We want a mains-powered drain cleaning machine that keeps its cable in a drum and rides on a cart. It's for plumbers who work alone and clear 32 to 100 mm pipes in houses and small shops. They already buy 10 mm cored spring cable in 25 m lengths, so it has to store and use one whole length. It runs from an ordinary grounded 110 V, 60 Hz socket. Plan on 2,000 a year.

The cable should turn at 140 to 200 rpm with at least 10 N m at the drum. In a jam the drive has to give way below 25 N m, or the cable kinks. It has to move out and back under power at 3 m a minute or more, with no more than 50 N of hand force on the control, and someone will lean on that control with 200 N. The plumber often stands in water: he must be able to stop it without his hands, and apart from the supply cord nothing live may lie on the floor. He needs at least three kinds of cutter on board, changed at the drain without a spanner. Keep it under 45 kg, 500 mm wide for narrow doors, and 1,100 mm high for the van shelf. People will pick the whole thing up by the handle, so allow 350 N there.

We're a tube and sheet-metal shop with a small turning section. We can't justify large press dies at this volume, and final assembly is a couple of people with hand tools.

# The design

**Where the cable and the motor go**

The bulky things come first. I wind the 25 m of cable in two layers of 13 turns, at radii of 161 and 153 mm: 13 × 2π × 314 mm is 25.6 m. One layer would take 25 turns and make the drum over 110 mm deeper, with its front support that much further out. Two layers give a drum 351 mm across.

A motor beside the drum would sit low, but 351 plus 146 mm is 497 mm before any frame, which breaks the 500 mm width. So the motor goes above and behind the drum, on a seat between the uprights. The drum sits low over two floor rails and its axis rises 18° toward the front. The handle tops out at 951 mm, so it can be a fixed hoop; a folding one would add joints for nothing.

The cable and motor weigh 18.8 kg together. That leaves 26 kg for the rest, so I choose 25 × 1.5 mm steel tube, a 1.2 mm steel drum back and a polypropylene drum front.

**Turning hard, but not too hard**

A 250 W capacitor motor at 1,725 rpm gives 1.38 N m. A gearbox could reduce that, but it would need a separate slipping clutch for jams. A ribbed belt does both jobs. It runs straight on the drum's 336 mm steel wall, which saves a large pulley, and on a 32 mm motor pulley. The ratio is 10.5, so the drum turns at 164 rpm with 14.5 N m before losses, or about 12 N m if 15% is lost.

Belt tension sets the slip. The motor's seat has a rectangular stem that slides in a post, over a spring compressed 26.5 mm at 11 N/mm, about 290 N. The seat and its load take about 100 N of that. The remaining 190 N pulls on two spans that lean 30°, so they share 220 N. If the belt slips at a tension ratio of three, the difference is 110 N, and 110 N × 0.168 m is about 18 N m. Two screws then lock the stem, so tension doesn't depend on the fitter's feel. A nut on a long stud draws the seat down 10 mm to free the belt.

The drum needs support at both ends. Behind, two bronze bushes in its cast hub run on a fixed 20 mm shaft. In front, its nose rides on a bent steel guide tube, which turns in a plastic bush in the feed. The tube leads the cable from the coil to the axis. A clamp block on the drum's back grips the cable's tail, so it can't run out.

**Moving a cable that is already spinning**

Pulling a spinning cable by gloved hand is the usual risk, and driven feed wheels would need their own drive. Instead, three 19 mm ball bearings pinch the cable at 120° to each other. With their axes parallel to it they only roll. Skewed, they act as a nut and use the drum's own rotation. Each bearing sits in a round holder that swivels in the feed housing, and one steering plate turns all three by ball-ended pins. A lever out to the right swings the plate 18.8° each way and skews the rollers 35°.

The feed per turn is π × 10 × tan 35°, or 22 mm. At 30° it would be 18.1 mm, which at 164 rpm just misses 3 m a minute. The top roller is pressed by a knob through a spring and can drop 1.2 mm to follow a worn cable. A centring spring brings the lever back to neutral; at rest it holds with about 1.4 N m, against 0.6 N m from the lever's own weight.

The cutters slide sideways onto a T-head at the cable's end, and a sprung pin locks them. A pointed wire key through a cross hole presses the pin back. Spade, fork and bulb auger hang on a wire rack under the seat, and the funnel auger rides on the cable.

**Wet feet and mains**

A foot switch stops the machine hands-free, but a mains one would lie in the water. I use a rubber bulb that sends air through a hose to a switch in a box on the motor's side. The box also holds the forward–off–reverse toggle, a 6.3 A slow fuse for a motor that draws about 4 A, and an earth stud with leads to motor and frame. An ordinary socket may have no ground-fault protection, so the cord's plug has an interrupter built in, at some extra cost. An O-ring seals the drum's joint and a plug drains it.

**Making it at 2,000 a year**

The frame is bent, coped and welded from S235 tube, then powder coated. That asks for stock sections, one 50 mm bend radius and holes clear of the bends. The drum back would normally be pressed; without a large die I have it spun. Its seal groove would trap a solid mandrel, so the mandrel splits. The drum front and belt guard are injection moulded, with 1.5° of draft. The hub is die cast and then bored. Shafts, collars and holders are turned from bar, and the feed housing is cut from an aluminium extrusion. Motor, belt, cable, wheels, bearings, switches and fasteners are bought.

**Putting it together**

The frame is welded and coated, then gets its feet, axle and wheels. The drum is closed around its shaft and guide tube and bolted to the crossbar. Spring, seat and motor follow, then the belt. The feed slides over the guide tube and centres there; 14 mm holes for its M8 bolts let it settle 3 mm any way before they are tightened. The cable goes in tail first through the feed, and its clamp is tightened through a window in the drum. Guard, rack, handle, wiring and pedal come last, then the electrical and feed tests.

**Against the brief**

The model that follows doesn't yet have a guard round the drum and the belt's lower spans, and that holds up its release.

- Cable: met, 25.6 m of room.
- Speed: met, 164 rpm, within 140 to 200.
- Torque: met at the drum, about 12 N m against 10. The augers can't pass it on: their 2.2 mm wire yields at roughly 1.5 N m, so they suit soft blockages only and a jam wrecks them. That stays open: they need wire of about 5 mm, or the buyer must say whether the limit will do.
- Jam: about 18 N m by estimate, to be tested, since belt friction changes when wet. A tension ratio above five would pass 25 N m and call for a softer spring, and the drum's momentum comes on top.
- Feed: about 3.5 m a minute each way with a degree of skew lost to play; to be tested for slip.
- Hand force: the centring spring asks for about 14 N at the grip, and lifting the lever's own weight for 3 N more; roller friction is to be tested.
- Leaning on the lever: met downward, as the lever points out to one side, where leaning presses it down. 200 N bends the 14 mm rod to about 140 MPa at the plate's edge, against 355. The 8 mm stop pin takes 1,390 N, or 28 MPa in shear. An upright lever would have its grip 550 mm up with the feet only 155 mm off centre, so about 100 N sideways would tip the 35 kg machine, and 68 N once the cable is out and only 240 N holds it down. With the grip 230 mm off centre, 200 N × 75 mm is 15 N m, against 240 N × 155 mm, or 37 N m. The grip sits only 290 mm up, but pulling it up with 97 N or pushing it inward with 130 N still tips the machine, so the other hand must steady the handle. Leaning inward with 200 N is missed: the feet would have to reach 200 × 290 / 240, or 242 mm, off centre.
- Stopping and floor safety: met, as releasing the pedal cuts the motor and the pedal holds only air. The drum has no brake, so how long it coasts is to be tested. The box's resistance to splashing is to be tested. The motor has open vents, so it needs a splash-proof type or a hood.
- Cutters: met, four kinds and no spanner. The fork is 32 mm across and can't enter 32 mm pipe. A spade as wide would leave only the augers there, so it is 25 mm across, with 3.5 mm to spare on each side, and scrapes less of a wide pipe. With no cutter over 32 mm, clearing a 100 mm pipe isn't shown, and a wider one has to be added. Whether its stiff end, 77 mm long with the coupling, gets round 32 mm bends is to be tried; it may have to be narrower still.
- Size: met, 436 mm wide over the axle, 460 mm with the lever out to one side, and 951 mm high, against 500 and 1,100.
- Mass: to be weighed. It is about 35 kg by estimate, perhaps 2 kg more, and the guard round the drum adds some 5 kg if it takes 0.5 m² of 1.2 mm steel: 42 kg in all.
- Handle: met. 350 N at mid-span gives 44 MPa in the top tube. The drilled legs see more: hung by the handle, 42 kg pulls some 145 mm ahead of their upper bolts, and 206 N × 145 mm on 346 mm³ is about 86 MPa, against 235.
- Making: no large press die, and hand tools suffice once pressing and crimping are done in the shop. Whether 2,000 a year carries the moulds and the hub's die has to be priced before release.

These weak spots remain. The rollers' 35° skew is steeper than I'd like for scuffing; wear has to be tested, and 32° would still feed 3.1 m a minute with a degree lost. The feet stand only 310 mm apart with the motor's axis some 460 mm up, so the machine tips sideways more easily than a wider one; that stays open until the feet reach further out. A new belt must pass over the drum's front, so the feed has to come off first. Guarding is missed: the guard covers the belt only above the seat; below it the belt's spans and the drum are open, the drum some 90 mm from the lever's grip, so hands must stay clear. A fixed guard must enclose these too, which adds mass and makes the cable clamp harder to reach. How it gets past the braces and the sliding seat, and how it opens for the clamp and a new belt, has to be worked out.

design.py (build123d, millimetres) builds the pieces and their assembly, and ends with product, the parts list, where each made piece names the folder of its shop programs. Its other words: bodies: what moves as one, the first standing still; joins: how the copies of a body hold; joints: a tree, each at 0 in the pose drawn; after: joints that move first; holds_by: the pair that keeps a setting, or hand, or load; stops: copies that meet at the end of a range; couples: gears, screws, belts and cables; followers: pushed along until they touch; springs: their two ends; cables: drawn only; order: each copy with the way it comes from, and how far; show: about six seconds of the product at work; comes_out: pulls right out; window: a spring in windows of both bodies; seat: steadied by a rider; yearly: how many are made in a year; spec: the ratings, loads, sizes and flows of such a product; turn: leaves its place by turning. Part 1 of 3:

FILE: design.py
from math import asin, atan, cos, degrees, hypot, pi, radians, sin, sqrt, tan

from build123d import *


# Cart: y runs forward from the uprights, z up from the floor
TUBE, TUBE_WALL, BEND_R = 25, 1.5, 50
COPE = 6  # a coped tube is cut this far short of the other's axis
SIDE_X, RAIL_Z, RAIL_END_Y, UPRIGHT_TOP = 155, 47, -14, 450
HOOP_TOP_X, BRACE_TOP_Z = 117, 428
HANDLE_Z, HANDLE_KNEE_Z, HANDLE_TOP_Z, HANDLE_LEAN = 292, 790, 939, 18
HANDLE_BOLT_Z = (324, 398)
HOOK_D, HOOK_Z, HOOK_REACH, HOOK_HIGH = 7, 590, 48, 62
AXLE_D, AXLE_L, AXLE_Y, AXLE_Z = 12, 436, -60, 109
BRACKET_T, BRACKET_GAP, BRACKET_WEB = 3, 25.2, (-42, 25)
BRACKET_CHEEK = [(25, 76), (-54, 126), (-86, 126), (-94, 118), (-94, 76)]
WHEEL_D, WHEEL_W, RIM_D, TREADS = 178, 38, 128, 30
WHEEL_X = SIDE_X + BRACKET_GAP / 2 + BRACKET_T + 3 + WHEEL_W / 2
CLIP_X, CLIP_GROOVE, CLIP_SLOT = WHEEL_X + WHEEL_W / 2, 9, 1.15  # DIN 6799 9
REAR_FOOT_Y, FRONT_FOOT_Y = -25, 392
M4_CLEAR, M5_CLEAR, M6_CLEAR, M8_CLEAR = 4.5, 5.5, 6.6, 9
CLINCH = {4: (7.9, 5.4), 5: (8.7, 6.4)}  # body and hole of self-clinching nuts

# Machine: v runs forward along the drum's axis from the crossbar, w up along the braces
TILT, SHAFT_Y, SHAFT_Z = 18, 137, 193
BAR_W, BAR_T, BAR_WALL, BAR_R = 50, 25, 2, 4
SLEEVE_D, SLEEVE_BORE, SLEEVE_V = 25, 16.2, -17.5
SLEEVE_STEPS = [(SLEEVE_D - 0.2, BAR_T / 2 - SLEEVE_V), (34, 3)]  # stub and head keep the welds off the nut's and the shaft's seats
POST_TOP, LOCK_W = 214, (150, 190)  # lock screws
WELD_NUT_H, WELD_NUT_HOLE = 6.5, 10.5  # DIN 929 M8
LUG, LUG_W, LUG_HOLE, DRAW_SLACK = (43, 24, 5), 200, 10, 4  # a nut under the lug draws the seat down to free the belt
STEM_W, STEM_T, STEM_L = 45, 20, 122
SPRING_GUIDE = [(13, 50), (20, 3), (15.5, 8)]  # (diameter, length) in turn
SEAT_W, SEAT_T, SEAT_HALF, SEAT_REAR, SEAT_FRONT = 228, 4, 76, -129, 24
SEAT_UNDER, WING_HALF, WING_REAR, SEAT_LIP = SEAT_W - SEAT_T, 127, -20, 44
SEAT_SPRING_D, SEAT_WIRE, SEAT_SPRING_FREE = 20, 3, 100.5
SEAT_SPRING_L = SEAT_W - SEAT_T - STEM_L - SPRING_GUIDE[1][1] - BAR_W / 2

MOTOR_D, MOTOR_REAR, MOTOR_FRONT, MOTOR_SHAFT, SHAFT_FLAT = 146, -148, 26, 12.7, 5.15
MOTOR_W, FOOT_T = SEAT_W + 76, 2.5  # shaft height, foot holes, shaft diameter and flat as NEMA 48
MOTOR_BOLTS, FOOT_SLOT = [(x, v) for x in (-54, 54) for v in (-65, 5)], 22
DRAW_AT, DRAW_L = MOTOR_BOLTS[1], 60  # this bolt is a stud that runs on through the lug
BELT_V, RIBS, RIB_PITCH, RIB_DEPTH, RIB_ROOT, RIB_ANGLE = 55, 6, 2.34, 2, 0.5, 40  # PJ section
BELT_BACK, BELT_RIB = 1.8, 1.6
PULLEY_D, PULLEY_V, PULLEY_L, PULLEY_SCREW = 32, 36, 29, 6
GUARD_V, GUARD_HALF, GUARD_RIDGE, GUARD_SLOPE, GUARD_WALL = (28, 88), 122, 130, 35, 2.5
DRAFT = 1.5
EAR_X, EAR_V, EAR_T = 97, 8, 3
COWL_X, COWL_V = (73, 85), 16  # the guard steps back on each side of the motor

PAN_T, PAN_R, PAN_HOLE = 1.2, 168, 36  # with the pulley it takes a belt of 1270
PAN_V, DISH_V, RIM_R, LIP_R, RIM_V = 30, 24, 171.6, 171, 103
SEAL_R, SEAL_V, SEAL_CORD = 167.5, 94, 5.3  # groove for an O-ring 335 x 5.3, which the shell squeezes by a fifth
PAN_WALL = [(PAN_R, PAN_V + PAN_T), (PAN_R, 66), (RIM_R, 72), (RIM_R, SEAL_V - 5.2), (SEAL_R, SEAL_V - 2.8), (SEAL_R, SEAL_V + 2.8),
            (LIP_R, SEAL_V + 4.8), (LIP_R, RIM_V)]
PAN_INSIDE = [(PAN_HOLE / 2, DISH_V + PAN_T), (55, DISH_V + PAN_T), (75, PAN_V + PAN_T), *[(r - PAN_T, v) for r, v in PAN_WALL]]
DRAIN_D, DRAIN_R, DRAIN_ANGLE = 14, 150.5, 90
SHELL_WALL, SHELL_R, SHELL_V, SHOULDER_V = 3, 175.3, 72, 192
NOSE_R, NOSE_L, NOSE_V, NOSE_BORE, NOSE_BORE_L = 30, 42, 262, 19.4, 16
DRUM_SCREW_V, DRUM_SCREW_ANGLES = 81, (45, 135, 225, 315)  # nuts and screw tips lie below the cable's bed
HUB_FLANGE_D, HUB_FLANGE_T, HUB_V, HUB_L, HUB_FILLET = 94, 5, 22, 43, 2
HUB_BORE = 26  # H7 for sintered bushes 20 x 26, whose bore closes to 19.97 in it
HUB_BOLT_R, HUB_BOLT_ANGLES = 38, range(30, 360, 60)
SHAFT_V, SHAFT_THREAD_L = -40, 27
SHAFT_STEPS = [(16, BAR_T / 2 + SLEEVE_STEPS[1][1] - SHAFT_V), (30, 3.3), (19.93, 56)]
SHAFT_KEY, SHAFT_KEY_L, SHAFT_PILOT = 8, 8, (8.2, 11)  # socket for the 8 mm hexagon key that holds the shaft against its nut
CIRCLIP_V, CIRCLIP_GROOVE, CIRCLIP_SLOT = 69.4, 19, 1.3  # DIN 471 20 x 1.2
ANCHOR_R, ANCHOR_ANGLE, ANCHOR_PITCH, ANCHOR_L, ANCHOR_W, ANCHOR_T = 120, 33, 26, 44, 18, 2
CLAMP_W, CLAMP_H, CLAMP_BORE, CLAMP_Z, CLAMP_TAP, CLAMP_DRILL = 20, 25, 10.5, 8.75, 11, 14
CABLE_D, COIL_TURNS = 10, 13  # two layers hold 25 m
TAIL_CHAMFER = 2  # ground on the cable's tail, which lifts the top roller as it is threaded in
GUIDE_D, GUIDE_R, GUIDE_MOUTH = 19.05, 75, 18  # 3/4 inch tube
GUIDE_POINTS = [(0, 0, 310), (0, 0, 208), (0, -92, 131), (-74, -92, 91)]  # it meets the coil against the run of the tail
COLLAR_D, COLLAR_BORE, COLLAR_L, COLLAR_CHAMFER = 34, 19.25, 21, 0.5  # slides over the plated tube
COLLAR_V = NOSE_V + 0.3

# Feed
FEED_V, FEED_L, FEED_FACE, FEED_WAIST, FEED_PAD, FEED_BASE, FEED_HOLE = 286, 63, 62, 51, 18, 48, 21
FEED_FRONT = FEED_V + FEED_L
BUSH_SEAT, BUSH_SEAT_L = 23, 15.5  # H7 for a plastic bush 20 x 23, in which the guide tube floats
PLATE_T, PLATE_HALF, PLATE_W, PLATE_TOP, PLATE_FRONT, PLATE_NOTCH, HOOP_V = 5, 48, -65, -20, 342, 36, 326
FEED_BOLTS, PLATE_HOLE = [(-32, -37), (32, -37)], 14  # the feed centres on the guide tube, 3 mm any way, before it is bolted tight
ROLLER_V, ROLLER_ANGLES = FEED_FRONT - 17, (90, 210, 330)
PIN_D, ROLLER_D, ROLLER_W, RING_D, ROLLER_SHIM = 6, 19, 6, 10, (12, 6, 0.5)  # ball bearings 626
ROLLER_R = (CABLE_D + ROLLER_D) / 2
HOLDER_BORE, HOLDER_R, HOLDER_SLOT, HOLDER_SLOT_L, HOLDER_FLAT, HOLDER_FLAT_L = 24, 9, 7.2, 16.5, 11.2, 12
HOLDER_FLOAT, HOLDER_DROP = 1.5, 1.2  # the top holder follows a thin or worn cable; without one it hangs by its steering pin
HOLDER_STEPS = [(23.9, 35.5), (5, HOLDER_FLOAT)]  # it swivels on the small boss
HOLDER_BACK = HOLDER_R + sum(l for _, l in HOLDER_STEPS)
PIN_TIGHT, STEER_R, SKEW = 0.02, 38, 35
STUD_STEPS, STUD_D, BALL_D, BALL_TOP, STUD_SLOT, STEER_ARM = [(5, 7), (3.8, 2)], 6.5, 10, 3.5, 1.5, 22.5  # the steering pins screw in
STUD_SEAT = sum(l for _, l in STUD_STEPS)
BALL_Z, BALL_THROW = STUD_SEAT + STEER_ARM - HOLDER_FLAT, STEER_ARM * sin(radians(SKEW))
SWING, FEED_A_TURN = degrees(atan(BALL_THROW / STEER_R)), pi * CABLE_D * tan(radians(SKEW))
SKEW_SLOT = (38, 12)
STOP_D, STOP_R, STOP_ANGLE, STOP_DEPTH, STOP_SLOT_DEPTH = 8, 33, 30, 14, 6.5
STOP_SLOT, STOP_SLOT_R = (2 * STOP_R * sin(radians(SWING)) + STOP_D, 12.5), STOP_R * cos(radians(SWING))
CAP_THREAD, FINE_PITCH = 26, 1.5
SKEW_SLOT_DEPTH, CAP_TAP, CAP_DRILL, BOLT_TAP, BOLT_DRILL = 11, 19.5, 22, 18, 21
CAP_STEPS, CAP_SLOT = [(CAP_THREAD, FEED_FACE - HOLDER_BACK)], 3
WEEP_D, WEEP_R, WEEP_ANGLES = 3.5, 8, (45, 135, 225, 315)  # drain the lower bores
KNOB_STEPS, KNOB_BORE, KNOB_DEPTH = [(CAP_THREAD, 20), (23.6, 3), (34, 14)], 17, 30
KNOB_GROOVE, KNOB_GROOVE_Z, KNOB_GROOVE_W = 17.8, 1.5, 1.1  # DIN 472 17 x 1, which keeps seat and spring in the knob, preloaded
KNOB_RANGE = [360 * travel / FINE_PITCH for travel in (HOLDER_BACK - FEED_FACE, HOLDER_FLOAT)]
SPRING_SEAT = [(7, 3), (16.8, 3), (9, 10)]
SEAT_LIFT = SPRING_SEAT[0][1] - KNOB_GROOVE_Z - 1  # off its clip, with the knob a third of a turn past contact
PRESS_SPRING_D, PRESS_WIRE, PRESS_L, PRESS_FREE = 16, 3.2, KNOB_DEPTH - SPRING_SEAT[0][1] - SPRING_SEAT[1][1], 26
STEER_D, STEER_T, STEER_BORE, STEER_SLOT_W, STEER_SLOT_DEPTH = 100, 31, 42, 10.6, 10
BALL_RUN = (STEER_R - HOLDER_DROP - BALL_D / 2, round(hypot(STEER_R + HOLDER_FLOAT, BALL_THROW) + STEER_SLOT_W / 2, 1))
STEER_SLOT, STEER_SLOT_R = (BALL_RUN[1] - BALL_RUN[0], STEER_SLOT_W), sum(BALL_RUN) / 2
OUTLET_STEPS = [(FEED_HOLE - 0.4, 3), (STEER_BORE - 0.12, STEER_T + 0.4), (52, 6)]
OUTLET_BORE, OUTLET_BELL, OUTLET_CHAMFER = 13, 4, 2
OUTLET_FRONT = FEED_FRONT + sum(l for _, l in OUTLET_STEPS[1:])
OUTLET_SCREW_R, OUTLET_SCREW_ANGLES, OUTLET_TAP, OUTLET_DRILL = 16, (30, 150, 270), 9, 10.5
WINDOW, WINDOW_CORNER, WINDOW_DEPTH, WINDOW_R = (36, 16), 2, 6.2, 32
CENTRE_SPRING_D, CENTRE_WIRE, CENTRE_FREE = 12, 1.6, 43.5
LEVER_D, LEVER_Z, LEVER_SOCKET, LEVER_PIN_R, LEVER_PIN_D, LEVER_PIN_L = 14, 20, 27.5, 28, 4, 24
LEVER_V = FEED_FRONT + 0.2 + LEVER_Z
LEVER_POINTS = [(LEVER_SOCKET - STEER_D / 2, 0, LEVER_V), (-230, 0, LEVER_V), (-230, 0, LEVER_V - 100)]  # out to the right, where leaning presses it down
GRIP_D, GRIP_L, GRIP_END, GRIP_BORE = 24, 78, 5, 13.4

# Cable end and cutters
SHANK_D, SHANK_L, SPIGOT_D, SPIGOT_L, CONE_D, CONE_L = 16, 14, 10, 8, 6, 10
T_NECK, T_HEAD, T_STEP, T_PLAY, NECK_PLAY = 6, 10.5, 3.5, 0.2, 0.4  # T-slot coupling, driving by its head
KEYHOLE_D, KEYHOLE_Z, LATCH_D, LATCH_DEPTH = 3.4, 8.3, 3.2, 11
RAMP_D, RAMP_ANGLE, RAMP_Y = 4, 30, 4.2  # at both ends of the slot's roof, to push the pin back
COUPLING_L, SOCKET_L, CHAMBER_D, CHAMBER_L = 36, 20, 5.2, 14
LATCH_STEPS, LATCH_CONE = [(3, 9), (5, 2), (3, 10.6)], 0.6
LATCH_SPRING_D, LATCH_WIRE, LATCH_FREE, LATCH_SPRING_L = 4.6, 0.6, 15, CHAMBER_L - LATCH_STEPS[1][1]
COUPLING_V = OUTLET_FRONT - 1.1  # home in the bell mouth
LEAD_V, PAY_OUT = 232, 160
SPADE_T, SPADE_SLOT, SPADE = 2, 2.1, [(8, 0), (12.5, 11), (0, 27)]
FORK_T, FORK_W, FORK_L, FORK_ROOT, FORK_TIP, BEVEL = 1.5, 28, 31, 16, 6, 30
AUGER_WIRE, AUGER_R = 2.2, 6.15
BULB_AUGER = [(8, AUGER_R, 2.7), (6, 7.5, 4.2), (4, 12.5, 5), (6, 6, 5.3)]  # (turns, radius reached, pitch)
FUNNEL_AUGER = [(3, AUGER_R, 2.7), (5, 11, 4)]
RACK_D, RACK_V, RACK_W, RACK_HOLE_X, RACK_HOLE_V, EYE_R = 3, -124, 197, 65, -113, 4.5
CLIP_T, CLIP_W = 1, 12
KEY_X, SPADE_X, FORK_X, BULB_X, KEY_R, KEY_L = -42, -9, 19, 49, 18, 66

# Electrics
BOX_X, BOX_V, BOX_L, BOX_W, BOX_H, BOX_T, LID_H = 74, -59, 102, 80, 60, 1.5, 16
BOX_SCREWS = [(-36, 22), (36, -18)]
LID_SCREW_Z = BOX_H - 7
GASKET_T, GASKET_BAND, GASKET_SQUEEZE, SEALER = 3, 8, 1, 4.5
TOGGLE_Z, TOGGLE_HOLE, EARS = 29, 12.2, (29, 34, 21)
GLAND_AT, AIR_AT, FUSE_AT, EARTH_AT, LEAD_HOLE = (24, 17), (-12, 38), (-36, 17), (2, 38), 12
PEDAL_D, BULB_R, BULB_WALL, BASE_T, RIVET_R, RIVET_ANGLES = 96, 39, 3, 2, 43.5, (42, 162, 282)
NIPPLE_D, NIPPLE_Z, NIPPLE_REACH, HOSE_D, CORD_D = 17, 11, 60, 6, 7.8

LOW = (Align.CENTER, Align.CENTER, Align.MIN)
HIGH = (Align.CENTER, Align.CENTER, Align.MAX)
CUT = Mode.SUBTRACT
SIDES = (-1, 1)
UP, DOWN, AHEAD, BACK, RIGHT, LEFT = (0, 0, 1), (0, 0, -1), (0, 1, 0), (0, -1, 0), (1, 0, 0), (-1, 0, 0)


def aim(at, z, x=None):
    return Plane(at, x_dir=x, z_dir=z).location


TILTED = Location((0, SHAFT_Y, SHAFT_Z), (TILT, 0, 0))  # x, v, w
AXIS = TILTED * aim((0, 0, 0), (0, 1, 0), (-1, 0, 0))  # seen from the front: -x, w, v


# ---------------------------------------------------------------- features


def outline(steps, edge=0.5):
    """(radius, z) along a stepped round, its outside corners chamfered."""
    points, z = [], 0
    for (before, _), (d, length), (after, _) in zip([(0, 0), *steps], steps, [*steps[1:], (0, 0)]):
        points += [(d / 2 - edge, z), (d / 2, z + edge)] if d > before else [(d / 2, z)]
        z += length
        points += [(d / 2, z - edge), (d / 2 - edge, z)] if d > after else [(d / 2, z)]
    return points


def revolved(points):
    with BuildPart() as body:
        with BuildSketch(Plane.XZ):
            with BuildLine():
                Polyline(points, close=True)
            make_face()
        revolve(axis=Axis.Z)
    return body.part


def turned(steps, bore=0, edge=0.5):
    points = outline(steps, edge)
    return revolved([(bore / 2, 0), *points, (bore / 2, points[-1][1])])


def ring(d, bore, length):
    return revolved([(bore / 2, 0), (d / 2, 0), (d / 2, length), (bore / 2, length)])


def drilled(d, depth):
    """A blind hole down from z = 0, with the drill's point."""
    return revolved([(0, 5), (d / 2, 5), (d / 2, -depth), (0, -depth - 0.3 * d)])


def route(points, radius):
    with BuildLine() as line:
        FilletPolyline(points, radius=radius)
    return line.wire()


def bent(path, d, wall=0):
    with BuildPart() as rod:
        with BuildSketch(Plane(path @ 0, z_dir=path % 0)):
            Circle(d / 2)
            if wall:
                Circle(d / 2 - wall, mode=CUT)
        sweep(path=path)
    return rod.part


def box_tube(w, h, length):
    with BuildPart() as tube:
        with BuildSketch():
            RectangleRounded(w, h, BAR_R)
            RectangleRounded(w - 2 * BAR_WALL, h - 2 * BAR_WALL, BAR_R - BAR_WALL, mode=CUT)
        extrude(amount=length)
    return tube.part


def channel(wide, high, long, t, r):
    """A folded U along y, its web's underside on z = 0."""
    with BuildPart() as u:
        with BuildSketch(Plane.XZ):
            with Locations((0, high)):
                RectangleRounded(wide, 2 * high, r + t)
                RectangleRounded(wide - 2 * t, 2 * (high - t), r, mode=CUT)
            split(bisect_by=Plane.XZ.offset(-high))
        extrude(amount=long / 2, both=True)
    return u.part


def tray(long, wide, high):
    with BuildPart() as pan:
        for turn, (a, b) in ((0, (long, wide)), (90, (wide, long))):
            with Locations(Rot(0, 0, turn)):
                add(channel(a, high, b - 4 * BOX_T, BOX_T, BOX_T))
                with Locations(*[(s * (a - BOX_T) / 2, 0, 3 * BOX_T) for s in (-1, 1)]):
                    Box(BOX_T, b - 2 * BOX_T - 0.4, high - 3 * BOX_T, align=LOW)  # closes the corners
    return pan.part


def around(radius, angles, z=0):
    return [Rot(0, 0, a) * Pos(radius, 0, z) for a in angles]


def outward(radius, angles, z=0):
    return [place * Rot(0, 90, 0) for place in around(radius, angles, z)]


# ---------------------------------------------------------------- cart


def hoop_path():
    top = (TILTED * Pos(0, HOOP_V, PLATE_W - TUBE / 2)).position
    side = [(SIDE_X, RAIL_END_Y, RAIL_Z), (SIDE_X, top.Y, RAIL_Z), (HOOP_TOP_X, top.Y, top.Z)]
    return route(side + [(-x, y, z) for x, y, z in side[::-1]], BEND_R)


def make_base_hoop():
    with BuildPart() as hoop:
        add(bent(hoop_path(), TUBE, TUBE_WALL))
        with Locations(*[(x, FRONT_FOOT_Y, RAIL_Z) for x in (-SIDE_X, SIDE_X)]):
            Cylinder(M8_CLEAR / 2, 2 * TUBE, mode=CUT)
    return hoop.part


def make_upright():
    with BuildPart() as upright:
        with Locations((0, 0, RAIL_Z + COPE)):
            add(ring(TUBE, TUBE - 2 * TUBE_WALL, UPRIGHT_TOP - RAIL_Z - COPE))
        for z, d in [(RAIL_Z, TUBE)] + [(z, M8_CLEAR) for z in HANDLE_BOLT_Z]:
            with Locations((0, 0, z)):
                Cylinder(d / 2, 2 * TUBE, rotation=(90, 0, 0), mode=CUT)
    return upright.part


def brace_y(z):
    return SHAFT_Y - (z - SHAFT_Z) * tan(radians(TILT))


def brace_path():
    return route([(0, brace_y(z), z) for z in (RAIL_Z + COPE, BRACE_TOP_Z)] + [(0, COPE, BRACE_TOP_Z)], BEND_R)


def make_brace():
    with BuildPart() as brace:
        add(bent(brace_path(), TUBE, TUBE_WALL))
        with Locations((0, brace_y(RAIL_Z), RAIL_Z)):
            Cylinder(TUBE / 2, 2 * TUBE, rotation=(90, 0, 0), mode=CUT)
        with Locations((0, 0, BRACE_TOP_Z)):
            Cylinder(TUBE / 2, 2 * TUBE, mode=CUT)
    return brace.part


CROSSBAR_HALF = SIDE_X - COPE - 1


def make_crossbar():
    with BuildPart() as bar:
        with Locations(aim((-CROSSBAR_HALF, 0, 0), (1, 0, 0), (0, 1, 0))):
            add(box_tube(BAR_T, BAR_W, 2 * CROSSBAR_HALF))
        with Locations((-SIDE_X, 0, 0), (SIDE_X, 0, 0)):
            Cylinder(TUBE / 2, 2 * BAR_W, mode=CUT)
        Cylinder(SLEEVE_D / 2, 2 * BAR_T, rotation=(90, 0, 0), mode=CUT)
    return bar.part


def make_shaft_sleeve():
    return turned(SLEEVE_STEPS, SLEEVE_BORE)


def make_post():
    with BuildPart() as post:
        with Locations((0, 0, BAR_W / 2)):
            add(box_tube(BAR_W, BAR_T, POST_TOP - BAR_W / 2))
        with Locations(*[aim((BAR_W / 2, 0, w), (1, 0, 0)) for w in LOCK_W]):
            Hole(WELD_NUT_HOLE / 2, 2 * BAR_WALL)
    return post.part


def make_draw_lug():
    long, wide, t = LUG
    with BuildPart() as lug:
        with BuildSketch() as plan:
            with Locations((-BAR_W / 2, DRAW_AT[1] - 1)):
                Rectangle(long, wide, align=(Align.MAX, Align.CENTER))
            fillet(plan.vertices().group_by(Axis.X)[0], 8)
            with Locations(DRAW_AT):
                Circle(LUG_HOLE / 2, mode=CUT)
        extrude(amount=t)
    return lug.part


BRACKET_Z = RAIL_Z - TUBE / 2 - BRACKET_T

def make_axle_cheek():  # the deep channel is welded from two cheeks and a foot plate
    rear, front = BRACKET_WEB
    with BuildPart() as cheek:
        with BuildSketch() as side:
            Polygon((rear, BRACKET_Z + 8), (rear, BRACKET_Z + BRACKET_T), (front, BRACKET_Z + BRACKET_T), *BRACKET_CHEEK, align=None)
            fillet(side.vertices().filter_by(lambda v: v.Y > RAIL_Z), 4)
            with Locations((AXLE_Y, AXLE_Z)):
                Circle(AXLE_D / 2 + 0.4, mode=CUT)
        extrude(amount=BRACKET_T)
    return cheek.part


def make_foot_plate():
    rear, front = BRACKET_WEB
    with BuildPart() as plate:
        with BuildSketch():
            with Locations((0, (rear + front) / 2)):
                RectangleRounded(BRACKET_GAP + 2 * BRACKET_T, front - rear, 1)
            with Locations((0, REAR_FOOT_Y)):
                Circle(M8_CLEAR / 2, mode=CUT)
        extrude(amount=BRACKET_T)
    return plate.part


def make_feed_plate():
    rear = FEED_V - PLATE_T
    with BuildPart() as plate:
        with BuildSketch(Plane.YZ):
            with BuildLine():
                FilletPolyline((PLATE_FRONT, PLATE_W), (rear, PLATE_W), (rear, PLATE_TOP), radius=2 * PLATE_T)
                offset(amount=PLATE_T, side=Side.RIGHT)
            make_face()
        extrude(amount=PLATE_HALF, both=True)
        with BuildSketch(Plane.XZ.offset(-FEED_V)):
            Circle(PLATE_NOTCH)  # the drum's nose passes here on its way in
            with Locations(*FEED_BOLTS):
                Circle(PLATE_HOLE / 2)
        extrude(amount=PLATE_T, mode=CUT)
    return plate.part

def handle_path():
    reach = (HANDLE_TOP_Z - HANDLE_KNEE_Z) * tan(radians(HANDLE_LEAN))
    side = [(SIDE_X, 0, HANDLE_Z), (SIDE_X, 0, HANDLE_KNEE_Z), (SIDE_X, reach, HANDLE_TOP_Z)]
    return route(side + [(-x, y, z) for x, y, z in side[::-1]], BEND_R)


def make_handle():
    with BuildPart() as handle:
        add(bent(handle_path(), TUBE, TUBE_WALL))
        with Locations(*[(x, 0, z) for x in (-SIDE_X, SIDE_X) for z in HANDLE_BOLT_Z]):
            Cylinder(M8_CLEAR / 2, 2 * TUBE, rotation=(90, 0, 0), mode=CUT)
    return handle.part


def hook_path():
    return route([(0, 0, -30), (0, 0, 0), (0, HOOK_REACH, 0), (0, HOOK_REACH, HOOK_HIGH)], 11)


def make_cord_hook():
    with BuildPart() as hook:
        add(bent(hook_path(), HOOK_D))
        chamfer(hook.faces().filter_by(GeomType.PLANE).edges(), 0.5)
    return hook.part


def make_axle():
    with BuildPart() as axle:
        with Locations((0, 0, -AXLE_L / 2)):
            add(turned([(AXLE_D, AXLE_L)]))
        with Locations((0, 0, -CLIP_X - CLIP_SLOT), (0, 0, CLIP_X)):
            add(ring(AXLE_D + 1, CLIP_GROOVE, CLIP_SLOT), mode=CUT)
    return axle.part


def make_tyre():
    def band(inset):
        with BuildPart() as body:
            with BuildSketch(Plane.XZ) as section:
                with Locations((RIM_D / 2, 0)):
                    Rectangle((WHEEL_D - RIM_D) / 2 - inset, WHEEL_W, align=(Align.MIN, Align.CENTER))
                fillet(section.vertices().group_by(Axis.X)[-1], 7 - inset)
            revolve(axis=Axis.Z)
        return body.part

    pitch = 360 / TREADS
    with BuildPart() as tyre:
        for z, phase, size in ((-7, 0, 9), (7, 0, 9), (0, 0.5, 8), (-14, 0.5, 6), (14, 0.5, 6)):
            with Locations(*outward(WHEEL_D / 2 - 2, [(k + phase) * pitch for k in range(TREADS)], z)):
                Box(size, size, 8, rotation=(0, 0, 45))
        add(band(0), mode=Mode.INTERSECT)
        add(band(1.5))
    return tyre.part


def make_wheel_centre():
    half = WHEEL_W / 2
    with BuildPart() as centre:
        with Locations((0, 0, -half)):
            add(ring(RIM_D, RIM_D - 8, WHEEL_W))
            add(ring(26, AXLE_D + 0.4, WHEEL_W - 3))
        with Locations((0, 0, -2)):
            add(ring(RIM_D - 4, 20, 4))
        with PolarLocations(RIM_D / 4 + 4, 6):
            Box(RIM_D / 2 - 12, 3, 22)
    return centre.part


def make_rear_foot():
    with BuildPart() as foot:
        Cylinder(20, 17, align=LOW)
        fillet(foot.edges().filter_by(GeomType.CIRCLE), 2.5)
    return foot.part


def make_front_foot():
    return revolved([(0, 0), (22, 0), (22, 4), (12, 15), (8, 19), (0, 19)])


def make_tube_plug():
    with BuildPart() as plug:
        Cylinder(TUBE / 2, 4, align=LOW)
        fillet(plug.edges().sort_by(Axis.Z)[-1], 1.6)
        with Locations((0, 0, -13)):
            add(ring(19.6, 16.4, 13))
        with Locations(*[(0, 0, -2.8 * k) for k in range(1, 5)]):
            add(ring(TUBE - 2 * TUBE_WALL, 18, 0.9))  # ribs
    return plug.part


# ---------------------------------------------------------------- drive


GUARD_SCREWS, RACK_SCREWS = [(s * EAR_X, EAR_V) for s in SIDES], [(s * RACK_HOLE_X, RACK_HOLE_V) for s in SIDES]


def seat_blank():
    r = SEAT_T
    with BuildPart() as seat:
        with BuildSketch(Plane.XY.offset(-SEAT_T)) as plan:
            half = [(SEAT_HALF, SEAT_REAR), (SEAT_HALF, WING_REAR), (WING_HALF, WING_REAR), (WING_HALF, SEAT_FRONT - r - SEAT_T)]
            Polygon(*half, *[(-x, v) for x, v in half[::-1]], align=None)
            fillet(plan.vertices().filter_by(lambda v: v.Y < 0), 10)
        extrude(amount=SEAT_T)
        with Locations(aim((0, SEAT_FRONT - 20, 0), (0, 0, -1), (0, 1, 0))):
            add(split(channel(40, SEAT_LIP, 2 * WING_HALF, SEAT_T, r), Plane.YZ.offset(20 - r - SEAT_T), mode=Mode.PRIVATE))
    return seat.part


def make_motor_seat():
    with BuildPart() as seat:
        add(seat_blank())
        for places, d in ((MOTOR_BOLTS, M8_CLEAR), (GUARD_SCREWS, M5_CLEAR), (RACK_SCREWS, 4)):
            with Locations(*places):
                Hole(d / 2)
    return seat.part


def make_seat_stem():
    return box_tube(STEM_W, STEM_T, STEM_L)


def make_spring_guide():
    return turned(SPRING_GUIDE)


def make_motor():
    """Along z = -v, with y = w."""
    r, rear, seam, shell = MOTOR_D / 2, -MOTOR_REAR, 122, -14
    foot = SEAT_W - MOTOR_W
    with BuildPart() as motor:
        with Locations((0, 0, shell)):
            Cylinder(r, rear - shell, align=LOW)
        fillet(motor.edges().sort_by(Axis.Z)[-1], 9)
        add(revolved([(r - 0.6, seam), (r + 1, seam), (r + 1, seam + 0.8), (r - 0.6, seam + 0.8)]), mode=CUT)
        with Locations((0, 0, -MOTOR_FRONT)):
            Cylinder(r - 7, MOTOR_FRONT + shell, align=LOW)
            with PolarLocations(r - 6, 24):
                Box(10, 2.5, MOTOR_FRONT + shell, align=LOW)  # cooling ribs of the front bell
            Cylinder(22, 8, align=HIGH)
            Cylinder(MOTOR_SHAFT / 2 + 0.05, 60, mode=CUT)
        with Locations(Location((0, 45, rear), (-32, 0, 0))):
            Box(76, 70, 20, align=(Align.CENTER, Align.MIN, Align.MIN), mode=CUT)  # facet on the rear bell
        with Locations((0, 0, rear)):
            Cylinder(22, 1, align=LOW)
            with Locations(*around(35, range(70, 300, 44))):
                Hole(5, 14)  # vents
        with BuildSketch(Plane.XY.offset(rear - 8)):
            Polygon((28, -30), (40, -41), (r, -41), (r, 41), (40, 41), (28, 30), align=None)
            Circle(r - 0.5, mode=Mode.INTERSECT)
        extrude(amount=9.5)  # terminal cover
        with Locations(*around(r - 6, (45, 135, 225, 315), rear - 5)):
            Cylinder(5.5, 10, align=LOW, mode=CUT)
        with Locations((0, foot, -BOX_V / 2)):
            Box(80, 20, 84, align=(Align.CENTER, Align.MIN, Align.CENTER))  # cradle
        with BuildSketch(Plane.XZ.offset(-foot)):
            with Locations((0, 30)):
                RectangleRounded(140, 92, 6)
            with Locations(*[(x, -v) for x, v in MOTOR_BOLTS]):
                SlotOverall(FOOT_SLOT, M8_CLEAR, mode=CUT)
        extrude(amount=-FOOT_T)
        with Locations(aim((BOX_X, 0, -BOX_V), (1, 0, 0), (0, 0, -1))):
            Box(BOX_L, BOX_W, 20, align=HIGH)  # pad for the switch box
            with Locations(*BOX_SCREWS):
                Hole(2.5, 12)
            Hole(LEAD_HOLE / 2 + 3, 8)
    return motor.part


MOTOR_SCREWS = [*around(MOTOR_D / 2 - 6, (45, 135, 225, 315), -MOTOR_REAR - 5), *[Pos(56, y, 1.5 - MOTOR_REAR) for y in (-34, 34)],
                aim((BOX_X - 8, BOX_W / 2, 76), AHEAD)]


def make_motor_screw():
    with BuildPart() as head:
        Cylinder(4, 4, align=LOW)
        fillet(head.edges().sort_by(Axis.Z)[-1], 1.2)
        with BuildSketch(Plane.XY.offset(4)):
            RegularPolygon(2, 6)
        extrude(amount=-2.5, mode=CUT)
    return head.part


def make_rating_plate():
    with BuildPart() as plate:
        add(ring(MOTOR_D + 0.6, MOTOR_D, 120))
        with BuildSketch(Plane.XZ):
            with Locations((0, 58)):
                RectangleRounded(86, 51, 4)
        extrude(amount=-MOTOR_D, mode=Mode.INTERSECT)
    return plate.part


def make_motor_shaft():
    with BuildPart() as shaft:
        with Locations((0, 0, MOTOR_FRONT - 28)):
            Cylinder(MOTOR_SHAFT / 2 - 0.01, PULLEY_V + PULLEY_L - MOTOR_FRONT + 28, align=LOW)
        with Locations((SHAFT_FLAT, 0, PULLEY_V)):
            Box(3, MOTOR_SHAFT, PULLEY_L, align=(Align.MIN, Align.CENTER, Align.MIN), mode=CUT)
    return shaft.part


RIB_V = [BELT_V + (k - (RIBS - 1) / 2) * RIB_PITCH for k in range(RIBS)]


def rib_points(r, depth):
    """(radius, v) along the ribs, from their roots at r inward by depth."""
    flank = tan(radians(RIB_ANGLE / 2))
    wide = RIB_ROOT / 2 + RIB_DEPTH * flank
    tip = wide - depth * flank
    return [p for v in RIB_V for p in ((r, v - wide), (r - depth, v - tip), (r - depth, v + tip), (r, v + wide))]


def make_pulley():
    with BuildPart() as pulley:
        with Locations((0, 0, PULLEY_V)):
            add(turned([(PULLEY_D, PULLEY_L)], MOTOR_SHAFT))
        add(revolved([(PULLEY_D, PULLEY_V), *rib_points(PULLEY_D / 2, RIB_DEPTH), (PULLEY_D, PULLEY_V + PULLEY_L)]), mode=CUT)
        with Locations(*outward(PULLEY_D / 2, [0], PULLEY_V + PULLEY_SCREW)):
            Hole(3, PULLEY_D / 2)
    return pulley.part


def make_belt():
    small, large = PULLEY_D / 2, PAN_R + BELT_RIB
    a = asin((large - small) / MOTOR_W)
    on_drum, on_pulley = Vector(cos(a), sin(a)) * large, Vector(cos(a), sin(a)) * small + (0, MOTOR_W)
    other = lambda p: Vector(-p.X, p.Y)
    with BuildPart() as belt:
        with BuildLine() as path:
            Line(on_drum, on_pulley)
            ThreePointArc(on_pulley, (0, MOTOR_W + small), other(on_pulley))
            Line(other(on_pulley), other(on_drum))
            ThreePointArc(other(on_drum), (0, -large), on_drum)
        low, high = BELT_V - RIBS * RIB_PITCH / 2, BELT_V + RIBS * RIB_PITCH / 2
        with BuildSketch(Plane.XZ.rotated((0, 0, degrees(a)))):
            Polygon((large, high), *rib_points(large, BELT_RIB)[::-1], (large, low), (large + BELT_BACK, low), (large + BELT_BACK, high), align=None)
        sweep(path=path.wire())
    return belt.part


def hood(inset, rear=GUARD_V[0]):
    """The guard's outer body, or its room."""
    slope, lean = radians(GUARD_SLOPE), tan(radians(DRAFT))
    foot, ridge = GUARD_HALF - inset, GUARD_RIDGE - inset / cos(slope)
    eaves = (ridge - foot * tan(slope)) / (1 - lean * tan(slope))
    with BuildPart() as body:
        with BuildSketch(Plane.XZ) as gable:
            Polygon((-foot, 0), (foot, 0), (foot - eaves * lean, eaves), (0, ridge), (eaves * lean - foot, eaves), align=None)
            fillet(gable.vertices().group_by(Axis.Y)[-1], 45 - inset)
            fillet(gable.vertices().group_by(Axis.Y)[1], 25 - inset)
        extrude(amount=-2 * GUARD_V[1])
        split(bisect_by=Plane((0, rear + inset, 0), z_dir=(0, 1, -lean)))
        split(bisect_by=Plane((0, GUARD_V[1] - inset, 0), z_dir=(0, -1, -lean)))
        walls = body.faces().filter_by(GeomType.PLANE).filter_by(lambda f: abs(f.normal_at().Y) > 0.9)
        fillet(walls.edges().filter_by(lambda e: e.center().Z > 1), 4 - inset)
    return body.part


def cowl(inset):
    """The steps beside the motor, or their room, which is open toward it."""
    lean = tan(radians(DRAFT))
    inner, outer = COWL_X[0] - inset, COWL_X[1] - inset
    with BuildPart() as steps:
        with BuildSketch(Plane.XZ):
            Polygon((inner, 0), (outer, 0), (outer - 90 * lean, 90), (inner + 90 * lean, 90), align=None)
            mirror(about=Plane.YZ)
        extrude(amount=-GUARD_V[0] - 10)
        add(hood(inset, COWL_V), mode=Mode.INTERSECT)
    return steps.part


def guard_arch():
    """The opening in the rear wall, which drops over the motor's shaft."""
    with BuildPart() as arch:
        with BuildSketch(Plane.XZ.offset(-GUARD_V[0] + 5)) as opening:
            Polygon((-76, 0), (76, 0), (30, 32), (26, 104), (-26, 104), (-30, 32), align=None)
            fillet(opening.vertices().group_by(Axis.Y)[-1], 22)
        extrude(amount=-20)
    return arch.part


def make_belt_guard():
    with BuildPart() as guard:
        add(hood(0))
        add(cowl(0))
        for x in (-EAR_X, EAR_X):
            with BuildSketch():
                with Locations((x, (EAR_V + GUARD_V[0] - 6) / 2)):
                    RectangleRounded(22, GUARD_V[0] - EAR_V + 10, 2)
            extrude(amount=EAR_T)
            for side in (-9, 9):
                with BuildSketch(Plane.XY.offset(EAR_T)):
                    with Locations((x + side, GUARD_V[0] + 2)):
                        Rectangle(2.4, 22, align=(Align.CENTER, Align.MAX))
                with BuildSketch(Plane.XY.offset(42)):
                    with Locations((x + side, GUARD_V[0] + 2)):
                        Rectangle(1.4, 2, align=(Align.CENTER, Align.MAX))
                loft()  # gusset
            with Locations((x, EAR_V, EAR_T)):
                Hole(M5_CLEAR / 2)
        add(hood(GUARD_WALL), mode=CUT)
        add(cowl(GUARD_WALL), mode=CUT)
        add(guard_arch(), mode=CUT)
    return guard.part


# ---------------------------------------------------------------- drum

ANCHOR = Rot(0, 0, ANCHOR_ANGLE) * Pos(ANCHOR_R, 0, 0)
ANCHOR_HOLES = [Pos(s * ANCHOR_PITCH / 2, 0, 0) for s in (-1, 1)]
DRAIN = Rot(0, 0, DRAIN_ANGLE) * Pos(DRAIN_R, 0, PAN_V)


def pan_path():
    return route(PAN_INSIDE, [6] * 5 + [3] * 4)


def make_drum_back():
    with BuildPart() as pan:
        with BuildSketch(Plane.XZ):
            with BuildLine():
                add(pan_path())
                offset(amount=PAN_T, side=Side.RIGHT)
            make_face()
        revolve(axis=Axis.Z)
        with Locations(*around(HUB_BOLT_R, HUB_BOLT_ANGLES), *[ANCHOR * hole for hole in ANCHOR_HOLES]):
            Cylinder(M6_CLEAR / 2, 2 * PAN_V, align=LOW, mode=CUT)
        with Locations(*outward(RIM_R, DRUM_SCREW_ANGLES, DRUM_SCREW_V)):
            Cylinder(CLINCH[5][1] / 2, 6, mode=CUT)
        with Locations(DRAIN):
            Cylinder(DRAIN_D / 2, 6, mode=CUT)
    return pan.part


def make_drain_plug():
    return turned([(20, 2), (DRAIN_D, PAN_T), (18, 1.5)])


def shell_body(inset):
    """The drum front's outer body, or its room."""
    lean = tan(radians(DRAFT))
    with BuildPart() as body:
        with BuildSketch(Plane.XZ) as section:
            Polygon((0, SHELL_V), (SHELL_R - inset, SHELL_V), (SHELL_R - inset - (SHOULDER_V - SHELL_V) * lean, SHOULDER_V - inset * 0.8),
                    (NOSE_R + 1 - inset, NOSE_V - NOSE_L - inset * 0.8), (NOSE_R - inset, NOSE_V - inset), (0, NOSE_V - inset), align=None)
            for level, r in ((-1, 4.5 - inset), (2, 6 + inset), (1, 18 - inset)):
                fillet(section.vertices().filter_by(lambda v: v.X > 1).group_by(Axis.Y)[level], r)
        revolve(axis=Axis.Z)
    return body.part


def nose_pin():
    r, root = NOSE_BORE / 2 - 0.4, NOSE_V - NOSE_BORE_L
    return revolved([(0, root), (r, root), (r - 0.3, NOSE_V), (0, NOSE_V)])


def drum_front_shot():
    with BuildPart() as shell:
        add(shell_body(0))
        add(shell_body(SHELL_WALL), mode=CUT)
        with Locations((0, 0, NOSE_V)):
            Cone(NOSE_BORE / 2 + 2.6, NOSE_BORE / 2 + 3, NOSE_BORE_L, align=HIGH)
            fillet(shell.edges(Select.LAST).filter_by(GeomType.CIRCLE).filter_by(lambda e: e.radius < NOSE_R / 2).filter_by_position(Axis.Z, NOSE_V - 4, NOSE_V - 2), 1.5)
        add(nose_pin(), mode=CUT)
        with BuildSketch(Plane.XY.offset(SHOULDER_V - 10)) as windows:
            Circle(140)
            Circle(72, mode=CUT)
            with PolarLocations(80, 3, 90):
                Rectangle(160, 70, mode=CUT)
            fillet(windows.vertices(), 12)
        extrude(amount=50, mode=CUT)
    return shell.part


def make_drum_front():
    with BuildPart() as shell:
        add(drum_front_shot())
        with Locations((0, 0, NOSE_V)):
            Hole(NOSE_BORE / 2, NOSE_BORE_L)  # reamed; the guide tube turns in it only as it lifts or lays coils
        with Locations(*outward(SHELL_R, DRUM_SCREW_ANGLES, DRUM_SCREW_V)):
            Cylinder(M5_CLEAR / 2, 10, mode=CUT)
    return shell.part


HUB_SPIGOT = DISH_V + PAN_T - HUB_V
HUB_OUTSIDE = [(PAN_HOLE / 2 - 0.2, 0), (PAN_HOLE / 2 - 0.2, HUB_SPIGOT), (HUB_FLANGE_D / 2, HUB_SPIGOT),
               (HUB_FLANGE_D / 2, HUB_SPIGOT + HUB_FLANGE_T), (18.5, HUB_SPIGOT + HUB_FLANGE_T), (17.3, HUB_L)]


def make_drum_hub():
    with BuildPart() as hub:
        add(revolved([(HUB_BORE / 2, 0), *HUB_OUTSIDE, (HUB_BORE / 2, HUB_L)]))
        fillet(hub.edges().filter_by(GeomType.CIRCLE).filter_by(lambda e: abs(e.radius - HUB_OUTSIDE[4][0]) < 0.01), HUB_FILLET)
        with Locations(*around(HUB_BOLT_R, HUB_BOLT_ANGLES)):
            Hole(M6_CLEAR / 2)
    return hub.part


def make_drum_shaft():
    with BuildPart() as shaft:
        add(turned(SHAFT_STEPS))
        with Locations(Rot(180, 0, 0)):
            add(drilled(*SHAFT_PILOT), mode=CUT)
        with BuildSketch():
            RegularPolygon(SHAFT_KEY / 2, 6, major_radius=False)
        extrude(amount=SHAFT_KEY_L, mode=CUT)
        with Locations((0, 0, CIRCLIP_V - SHAFT_V)):
            add(ring(SHAFT_STEPS[2][0] + 1, CIRCLIP_GROOVE, CIRCLIP_SLOT), mode=CUT)
    return shaft.part


def make_anchor_plate():
    with BuildPart() as plate:
        with BuildSketch():
            RectangleRounded(ANCHOR_L, ANCHOR_W, 3)
        extrude(amount=ANCHOR_T)
        with Locations(*ANCHOR_HOLES):
            Hole(M6_CLEAR / 2)
    return plate.part


def make_cable_clamp():
    with BuildPart() as clamp:
        Box(ANCHOR_L, CLAMP_W, CLAMP_H, align=LOW)
        with Locations(aim((0, 0, CLAMP_Z), AHEAD)):
            Hole(CLAMP_BORE / 2)
        with Locations((0, 0, CLAMP_H)):
            Hole(4, CLAMP_H - CLAMP_Z)
        with Locations(*[hole * Rot(180, 0, 0) for hole in ANCHOR_HOLES]):
            Hole(3, CLAMP_TAP)
            add(drilled(5, CLAMP_DRILL), mode=CUT)
    return clamp.part


def guide_path():
    return route(GUIDE_POINTS, GUIDE_R)


GUIDE_ENDS = [aim(guide_path() @ end, guide_path() % end * s) for end, s in enumerate(SIDES)]


def make_guide_tube():
    with BuildPart() as tube:
        add(bent(guide_path(), GUIDE_D, TUBE_WALL))
        with Locations(*GUIDE_ENDS):
            Cone(GUIDE_MOUTH / 2 - 2, GUIDE_MOUTH / 2, 2, align=HIGH, mode=CUT)
    return tube.part


def make_guide_collar():
    with BuildPart() as collar:
        add(turned([(COLLAR_D, COLLAR_L)], COLLAR_BORE))
        chamfer(collar.edges().filter_by(GeomType.CIRCLE).group_by(SortBy.RADIUS)[0], COLLAR_CHAMFER)
        with Locations(*outward(COLLAR_D / 2, [0], COLLAR_L / 2)):
            Hole(3, COLLAR_D / 2)
    return collar.part


TAIL_V = PAN_V + PAN_T + CLAMP_Z - (CLAMP_BORE - CABLE_D) / 2
COIL_R = [SEAL_R - PAN_T - CABLE_D / 2 - 0.1 - 8.4 * layer for layer in (0, 1)]


def make_cable_coil():
    v = PAN_V + PAN_T + CABLE_D / 2 + 1.7
    with BuildPart() as tail:
        add(bent(route([(0, -20, TAIL_V), (0, 78, TAIL_V), (-8, 108, TAIL_V + 1)], 40), CABLE_D))
        chamfer(tail.faces().sort_by(Axis.Y)[0].edges(), TAIL_CHAMFER)
    with BuildPart() as coil:
        with BuildSketch(Plane.XZ):
            with Locations(*[(r, v + 9.7 * (k + layer / 2)) for layer, r in enumerate(COIL_R) for k in range(COIL_TURNS)]):
                Circle(CABLE_D / 2)
        revolve(axis=Axis.Z)
        with Locations(ANCHOR):
            add(tail.part)
    return coil.part

# ---------------------------------------------------------------- feed


def feed_section():
    arm = [(Rot(0, 0, ROLLER_ANGLES[2]) * Pos(r, side * FEED_PAD)).position for r, side in ((FEED_FACE, -1), (FEED_FACE, 1), (FEED_WAIST, 1))]
    half = [(arm[0].X - 4, -FEED_BASE), *[(p.X, p.Y) for p in arm], (FEED_PAD, FEED_WAIST), (FEED_PAD, FEED_FACE)]
    with BuildSketch() as section:
        Polygon(*half, *[(-x, y) for x, y in half[::-1]], align=None)
        fillet(section.vertices(), 2)
        Circle(FEED_HOLE / 2, mode=CUT)
    return section.face()


def radial(angle, r=0):
    """In a holder's bore: z points outward and -y forward."""
    return Pos(0, 0, ROLLER_V) * Rot(0, 0, angle - 90) * Pos(0, r, 0) * Rot(-90, 0, 0)


def spring_window():
    with BuildPart() as window:
        with BuildSketch():
            with Locations((0, -WINDOW_R)):
                RectangleRounded(*WINDOW, WINDOW_CORNER)
        extrude(amount=WINDOW_DEPTH, both=True)
    return window.part

def make_feed_housing():
    with BuildPart() as housing:
        with BuildSketch(Plane.XY.offset(FEED_V)):
            add(feed_section())
        extrude(amount=FEED_L)
        with Locations(*[radial(a, FEED_FACE) for a in ROLLER_ANGLES]):
            Hole(HOLDER_BORE / 2, FEED_FACE - 1)
            Hole(CAP_THREAD / 2, CAP_TAP)
            add(drilled(CAP_THREAD - FINE_PITCH, CAP_DRILL), mode=CUT)
        with Locations(aim((0, 0, FEED_V), (0, 0, -1))):
            Hole(BUSH_SEAT / 2, BUSH_SEAT_L)
            add(drilled(BUSH_SEAT - 0.3, BUSH_SEAT_L + 0.5), mode=CUT)
        with Locations(*[aim((x, w, FEED_V), DOWN) for x, w in FEED_BOLTS]):
            Hole(4, BOLT_TAP)
            add(drilled(6.8, BOLT_DRILL), mode=CUT)
        with Locations((0, 0, FEED_FRONT)):
            add(spring_window(), mode=CUT)
            with Locations(*around(OUTLET_SCREW_R, OUTLET_SCREW_ANGLES)):
                Hole(2.5, OUTLET_TAP)
                add(drilled(4.2, OUTLET_DRILL), mode=CUT)
            with Locations(*around(STOP_R, [STOP_ANGLE])):
                Hole((STOP_D - PIN_TIGHT) / 2, STOP_DEPTH)
                add(drilled(STOP_D - 0.2, STOP_DEPTH + 0.5), mode=CUT)
        with BuildSketch(Plane.XY.offset(FEED_FRONT)):
            with Locations(*around(STEER_R, ROLLER_ANGLES)):
                SlotOverall(*SKEW_SLOT, rotation=90)
        extrude(amount=-SKEW_SLOT_DEPTH, mode=CUT)
    return housing.part


def make_roller_holder():
    d = HOLDER_STEPS[0][0]
    with BuildPart() as holder:
        with Locations((0, 0, HOLDER_R)):
            add(turned(HOLDER_STEPS))
            Box(2 * d, HOLDER_SLOT, HOLDER_SLOT_L, align=LOW, mode=CUT)
        with Locations(aim((0, -d / 2, ROLLER_R), BACK)):
            Hole((PIN_D - PIN_TIGHT) / 2)
        with Locations((0, -HOLDER_FLAT, HOLDER_BACK)):
            Box(d, 2, HOLDER_FLAT_L, align=(Align.CENTER, Align.MAX, Align.MAX), mode=CUT)
        with Locations(aim((0, -d / 2, STEER_R), BACK)):
            Hole(STUD_STEPS[0][0] / 2)
    return holder.part


def make_feed_roller():  # the bearing's outer ring with its seals
    with BuildPart() as roller:
        add(turned([(ROLLER_D, ROLLER_W)], ROLLER_D - 3, edge=0.3))
        with Locations((0, 0, 0.4)):
            add(ring(ROLLER_D - 3, RING_D + 0.1, ROLLER_W - 0.8))
    return roller.part


STUD_OUTSIDE = outline([*STUD_STEPS, (STUD_D, 1)], 0.3)[:-2] + [(STUD_D / 2, BALL_Z - sqrt(BALL_D**2 - STUD_D**2) / 2)]


def make_steering_pin():
    with BuildPart() as pin:
        add(revolved([(0, 0), *STUD_OUTSIDE, (0, STUD_OUTSIDE[-1][1])]))
        with Locations((0, 0, BALL_Z)):
            Sphere(BALL_D / 2)
        split(bisect_by=Plane.XY.offset(BALL_Z + BALL_TOP), keep=Keep.BOTTOM)
        with Locations((0, 0, BALL_Z + BALL_TOP)):
            Box(2 * BALL_D, STUD_SLOT, 2 * STUD_SLOT, mode=CUT)
    return pin.part


def make_holder_cap():
    with BuildPart() as cap:
        add(turned(CAP_STEPS, edge=1))
        with Locations((0, 0, CAP_STEPS[0][1])):
            Box(40, CAP_SLOT, 2 * CAP_SLOT, mode=CUT)
        with Locations(*around(WEEP_R, WEEP_ANGLES)):
            Hole(WEEP_D / 2)
    return cap.part


def make_spring_seat():
    return turned(SPRING_SEAT, edge=0.3)


def make_pressure_knob():
    with BuildPart() as knob:
        add(turned(KNOB_STEPS, edge=1))
        Cylinder(KNOB_BORE / 2, KNOB_DEPTH, align=LOW, mode=CUT)
        with Locations((0, 0, KNOB_GROOVE_Z)):
            Cylinder(KNOB_GROOVE / 2, KNOB_GROOVE_W, align=LOW, mode=CUT)
    return knob.part


def make_steering_plate():
    with BuildPart() as plate:
        add(turned([(STEER_D, STEER_T)], STEER_BORE))
        with BuildSketch():
            with Locations(*around(STEER_SLOT_R, ROLLER_ANGLES)):
                SlotOverall(*STEER_SLOT)
        extrude(amount=STEER_SLOT_DEPTH, mode=CUT)
        with BuildSketch():
            with Locations(*around(STOP_SLOT_R, [STOP_ANGLE])):
                SlotOverall(*STOP_SLOT, rotation=90)
        extrude(amount=STOP_SLOT_DEPTH, mode=CUT)
        add(spring_window(), mode=CUT)
        with Locations(aim((-STEER_D / 2, 0, LEVER_Z), LEFT)):
            Hole(LEVER_D / 2 + 0.05, STEER_D / 2)
        with Locations((-LEVER_PIN_R, 0, 0)):
            Hole(LEVER_PIN_D / 2)
    return plate.part


def make_outlet_collar():
    with BuildPart() as collar:
        add(turned(OUTLET_STEPS, OUTLET_BORE))
        rear, front = collar.edges().filter_by(GeomType.CIRCLE).group_by(SortBy.RADIUS)[0].sort_by(Axis.Z)
        fillet(front, OUTLET_BELL)
        chamfer(rear, OUTLET_CHAMFER)
        with Locations(*around(OUTLET_SCREW_R, OUTLET_SCREW_ANGLES)):
            Hole(M5_CLEAR / 2)
    return collar.part


def lever_path():
    return route(LEVER_POINTS, 24)


def make_feed_lever():
    with BuildPart() as lever:
        add(bent(lever_path(), LEVER_D))
        with Locations((-LEVER_PIN_R, 0, LEVER_V)):
            Cylinder(LEVER_PIN_D / 2, 2 * LEVER_D, mode=CUT)
    return lever.part


def make_lever_grip():
    with BuildPart() as grip:
        Cylinder(GRIP_D / 2, GRIP_L, align=LOW)
        fillet(grip.edges().sort_by(Axis.Z)[-1], 7)
        with Locations(*[(0, 0, z) for z in range(8, GRIP_L - 8, 8)]):
            Torus(GRIP_D / 2 + 0.6, 1.5, mode=CUT)
        Cylinder(GRIP_BORE / 2, GRIP_L - GRIP_END, align=LOW, mode=CUT)
    return grip.part


# ---------------------------------------------------------------- cable end and cutters

T_DEPTH = 2 * T_STEP
COUPLING_STEPS = [(SHANK_D, COUPLING_L + T_DEPTH - T_PLAY)]


def make_cable_coupling():
    with BuildPart() as coupling:
        add(turned(COUPLING_STEPS, LATCH_D, edge=0.3))
        for d, depth in ((CABLE_D, SOCKET_L), (CHAMBER_D, SOCKET_L + CHAMBER_L)):
            Cylinder(d / 2, depth, align=LOW, mode=CUT)
        for half, high in ((T_HEAD / 2 - T_PLAY, T_DEPTH), (T_NECK / 2 - NECK_PLAY, T_STEP + T_PLAY)):
            with Locations(*around(half + SHANK_D / 2, (0, 180), COUPLING_L)):
                Box(SHANK_D, 2 * SHANK_D, high, align=LOW, mode=CUT)
    return coupling.part


LATCH_L = sum(l for _, l in LATCH_STEPS)
LATCH_OUTSIDE = outline(LATCH_STEPS, 0.4)[:-2] + [(LATCH_STEPS[2][0] / 2 - inset, LATCH_L - drop)
                                                  for inset, drop in ((0, LATCH_CONE), (LATCH_CONE / tan(radians(RAMP_ANGLE)), 0))]


def make_coupling_pin():
    return revolved([(0, 0), *LATCH_OUTSIDE, (0, LATCH_L)])


SHANK_OUTSIDE = outline([(SHANK_D, SHANK_L), (SPIGOT_D, SPIGOT_L)], 0.3)
SPADE_OUTSIDE = [*SHANK_OUTSIDE[:2], (SHANK_D / 2, SHANK_L), (CONE_D / 2, SHANK_L + CONE_L)]
RAMP_Z = T_DEPTH - RAMP_D / 2 / cos(radians(RAMP_ANGLE))  # of the ramp's axis at RAMP_Y


def shank(outside):
    with BuildPart() as body:
        add(revolved([(0, 0), *outside, (0, outside[-1][1])]))
        Box(T_NECK, 2 * SHANK_D, T_DEPTH, align=LOW, mode=CUT)
        with Locations((0, 0, T_STEP)):
            Box(T_HEAD, 2 * SHANK_D, T_STEP, align=LOW, mode=CUT)
        with Locations(*[place * Rot(0, 90 - RAMP_ANGLE, 0) for place in around(RAMP_Y, (90, 270), RAMP_Z)]):
            Cylinder(RAMP_D / 2, SHANK_D / 2, align=LOW, mode=CUT)
        with Locations(Rot(180, 0, 0)):
            add(drilled(LATCH_D, LATCH_DEPTH), mode=CUT)
        with Locations((0, 0, KEYHOLE_Z)):
            Cylinder(KEYHOLE_D / 2, 2 * SHANK_D, rotation=(0, 90, 0), mode=CUT)
    return body.part


def make_cutter_shank():
    return shank(SHANK_OUTSIDE)
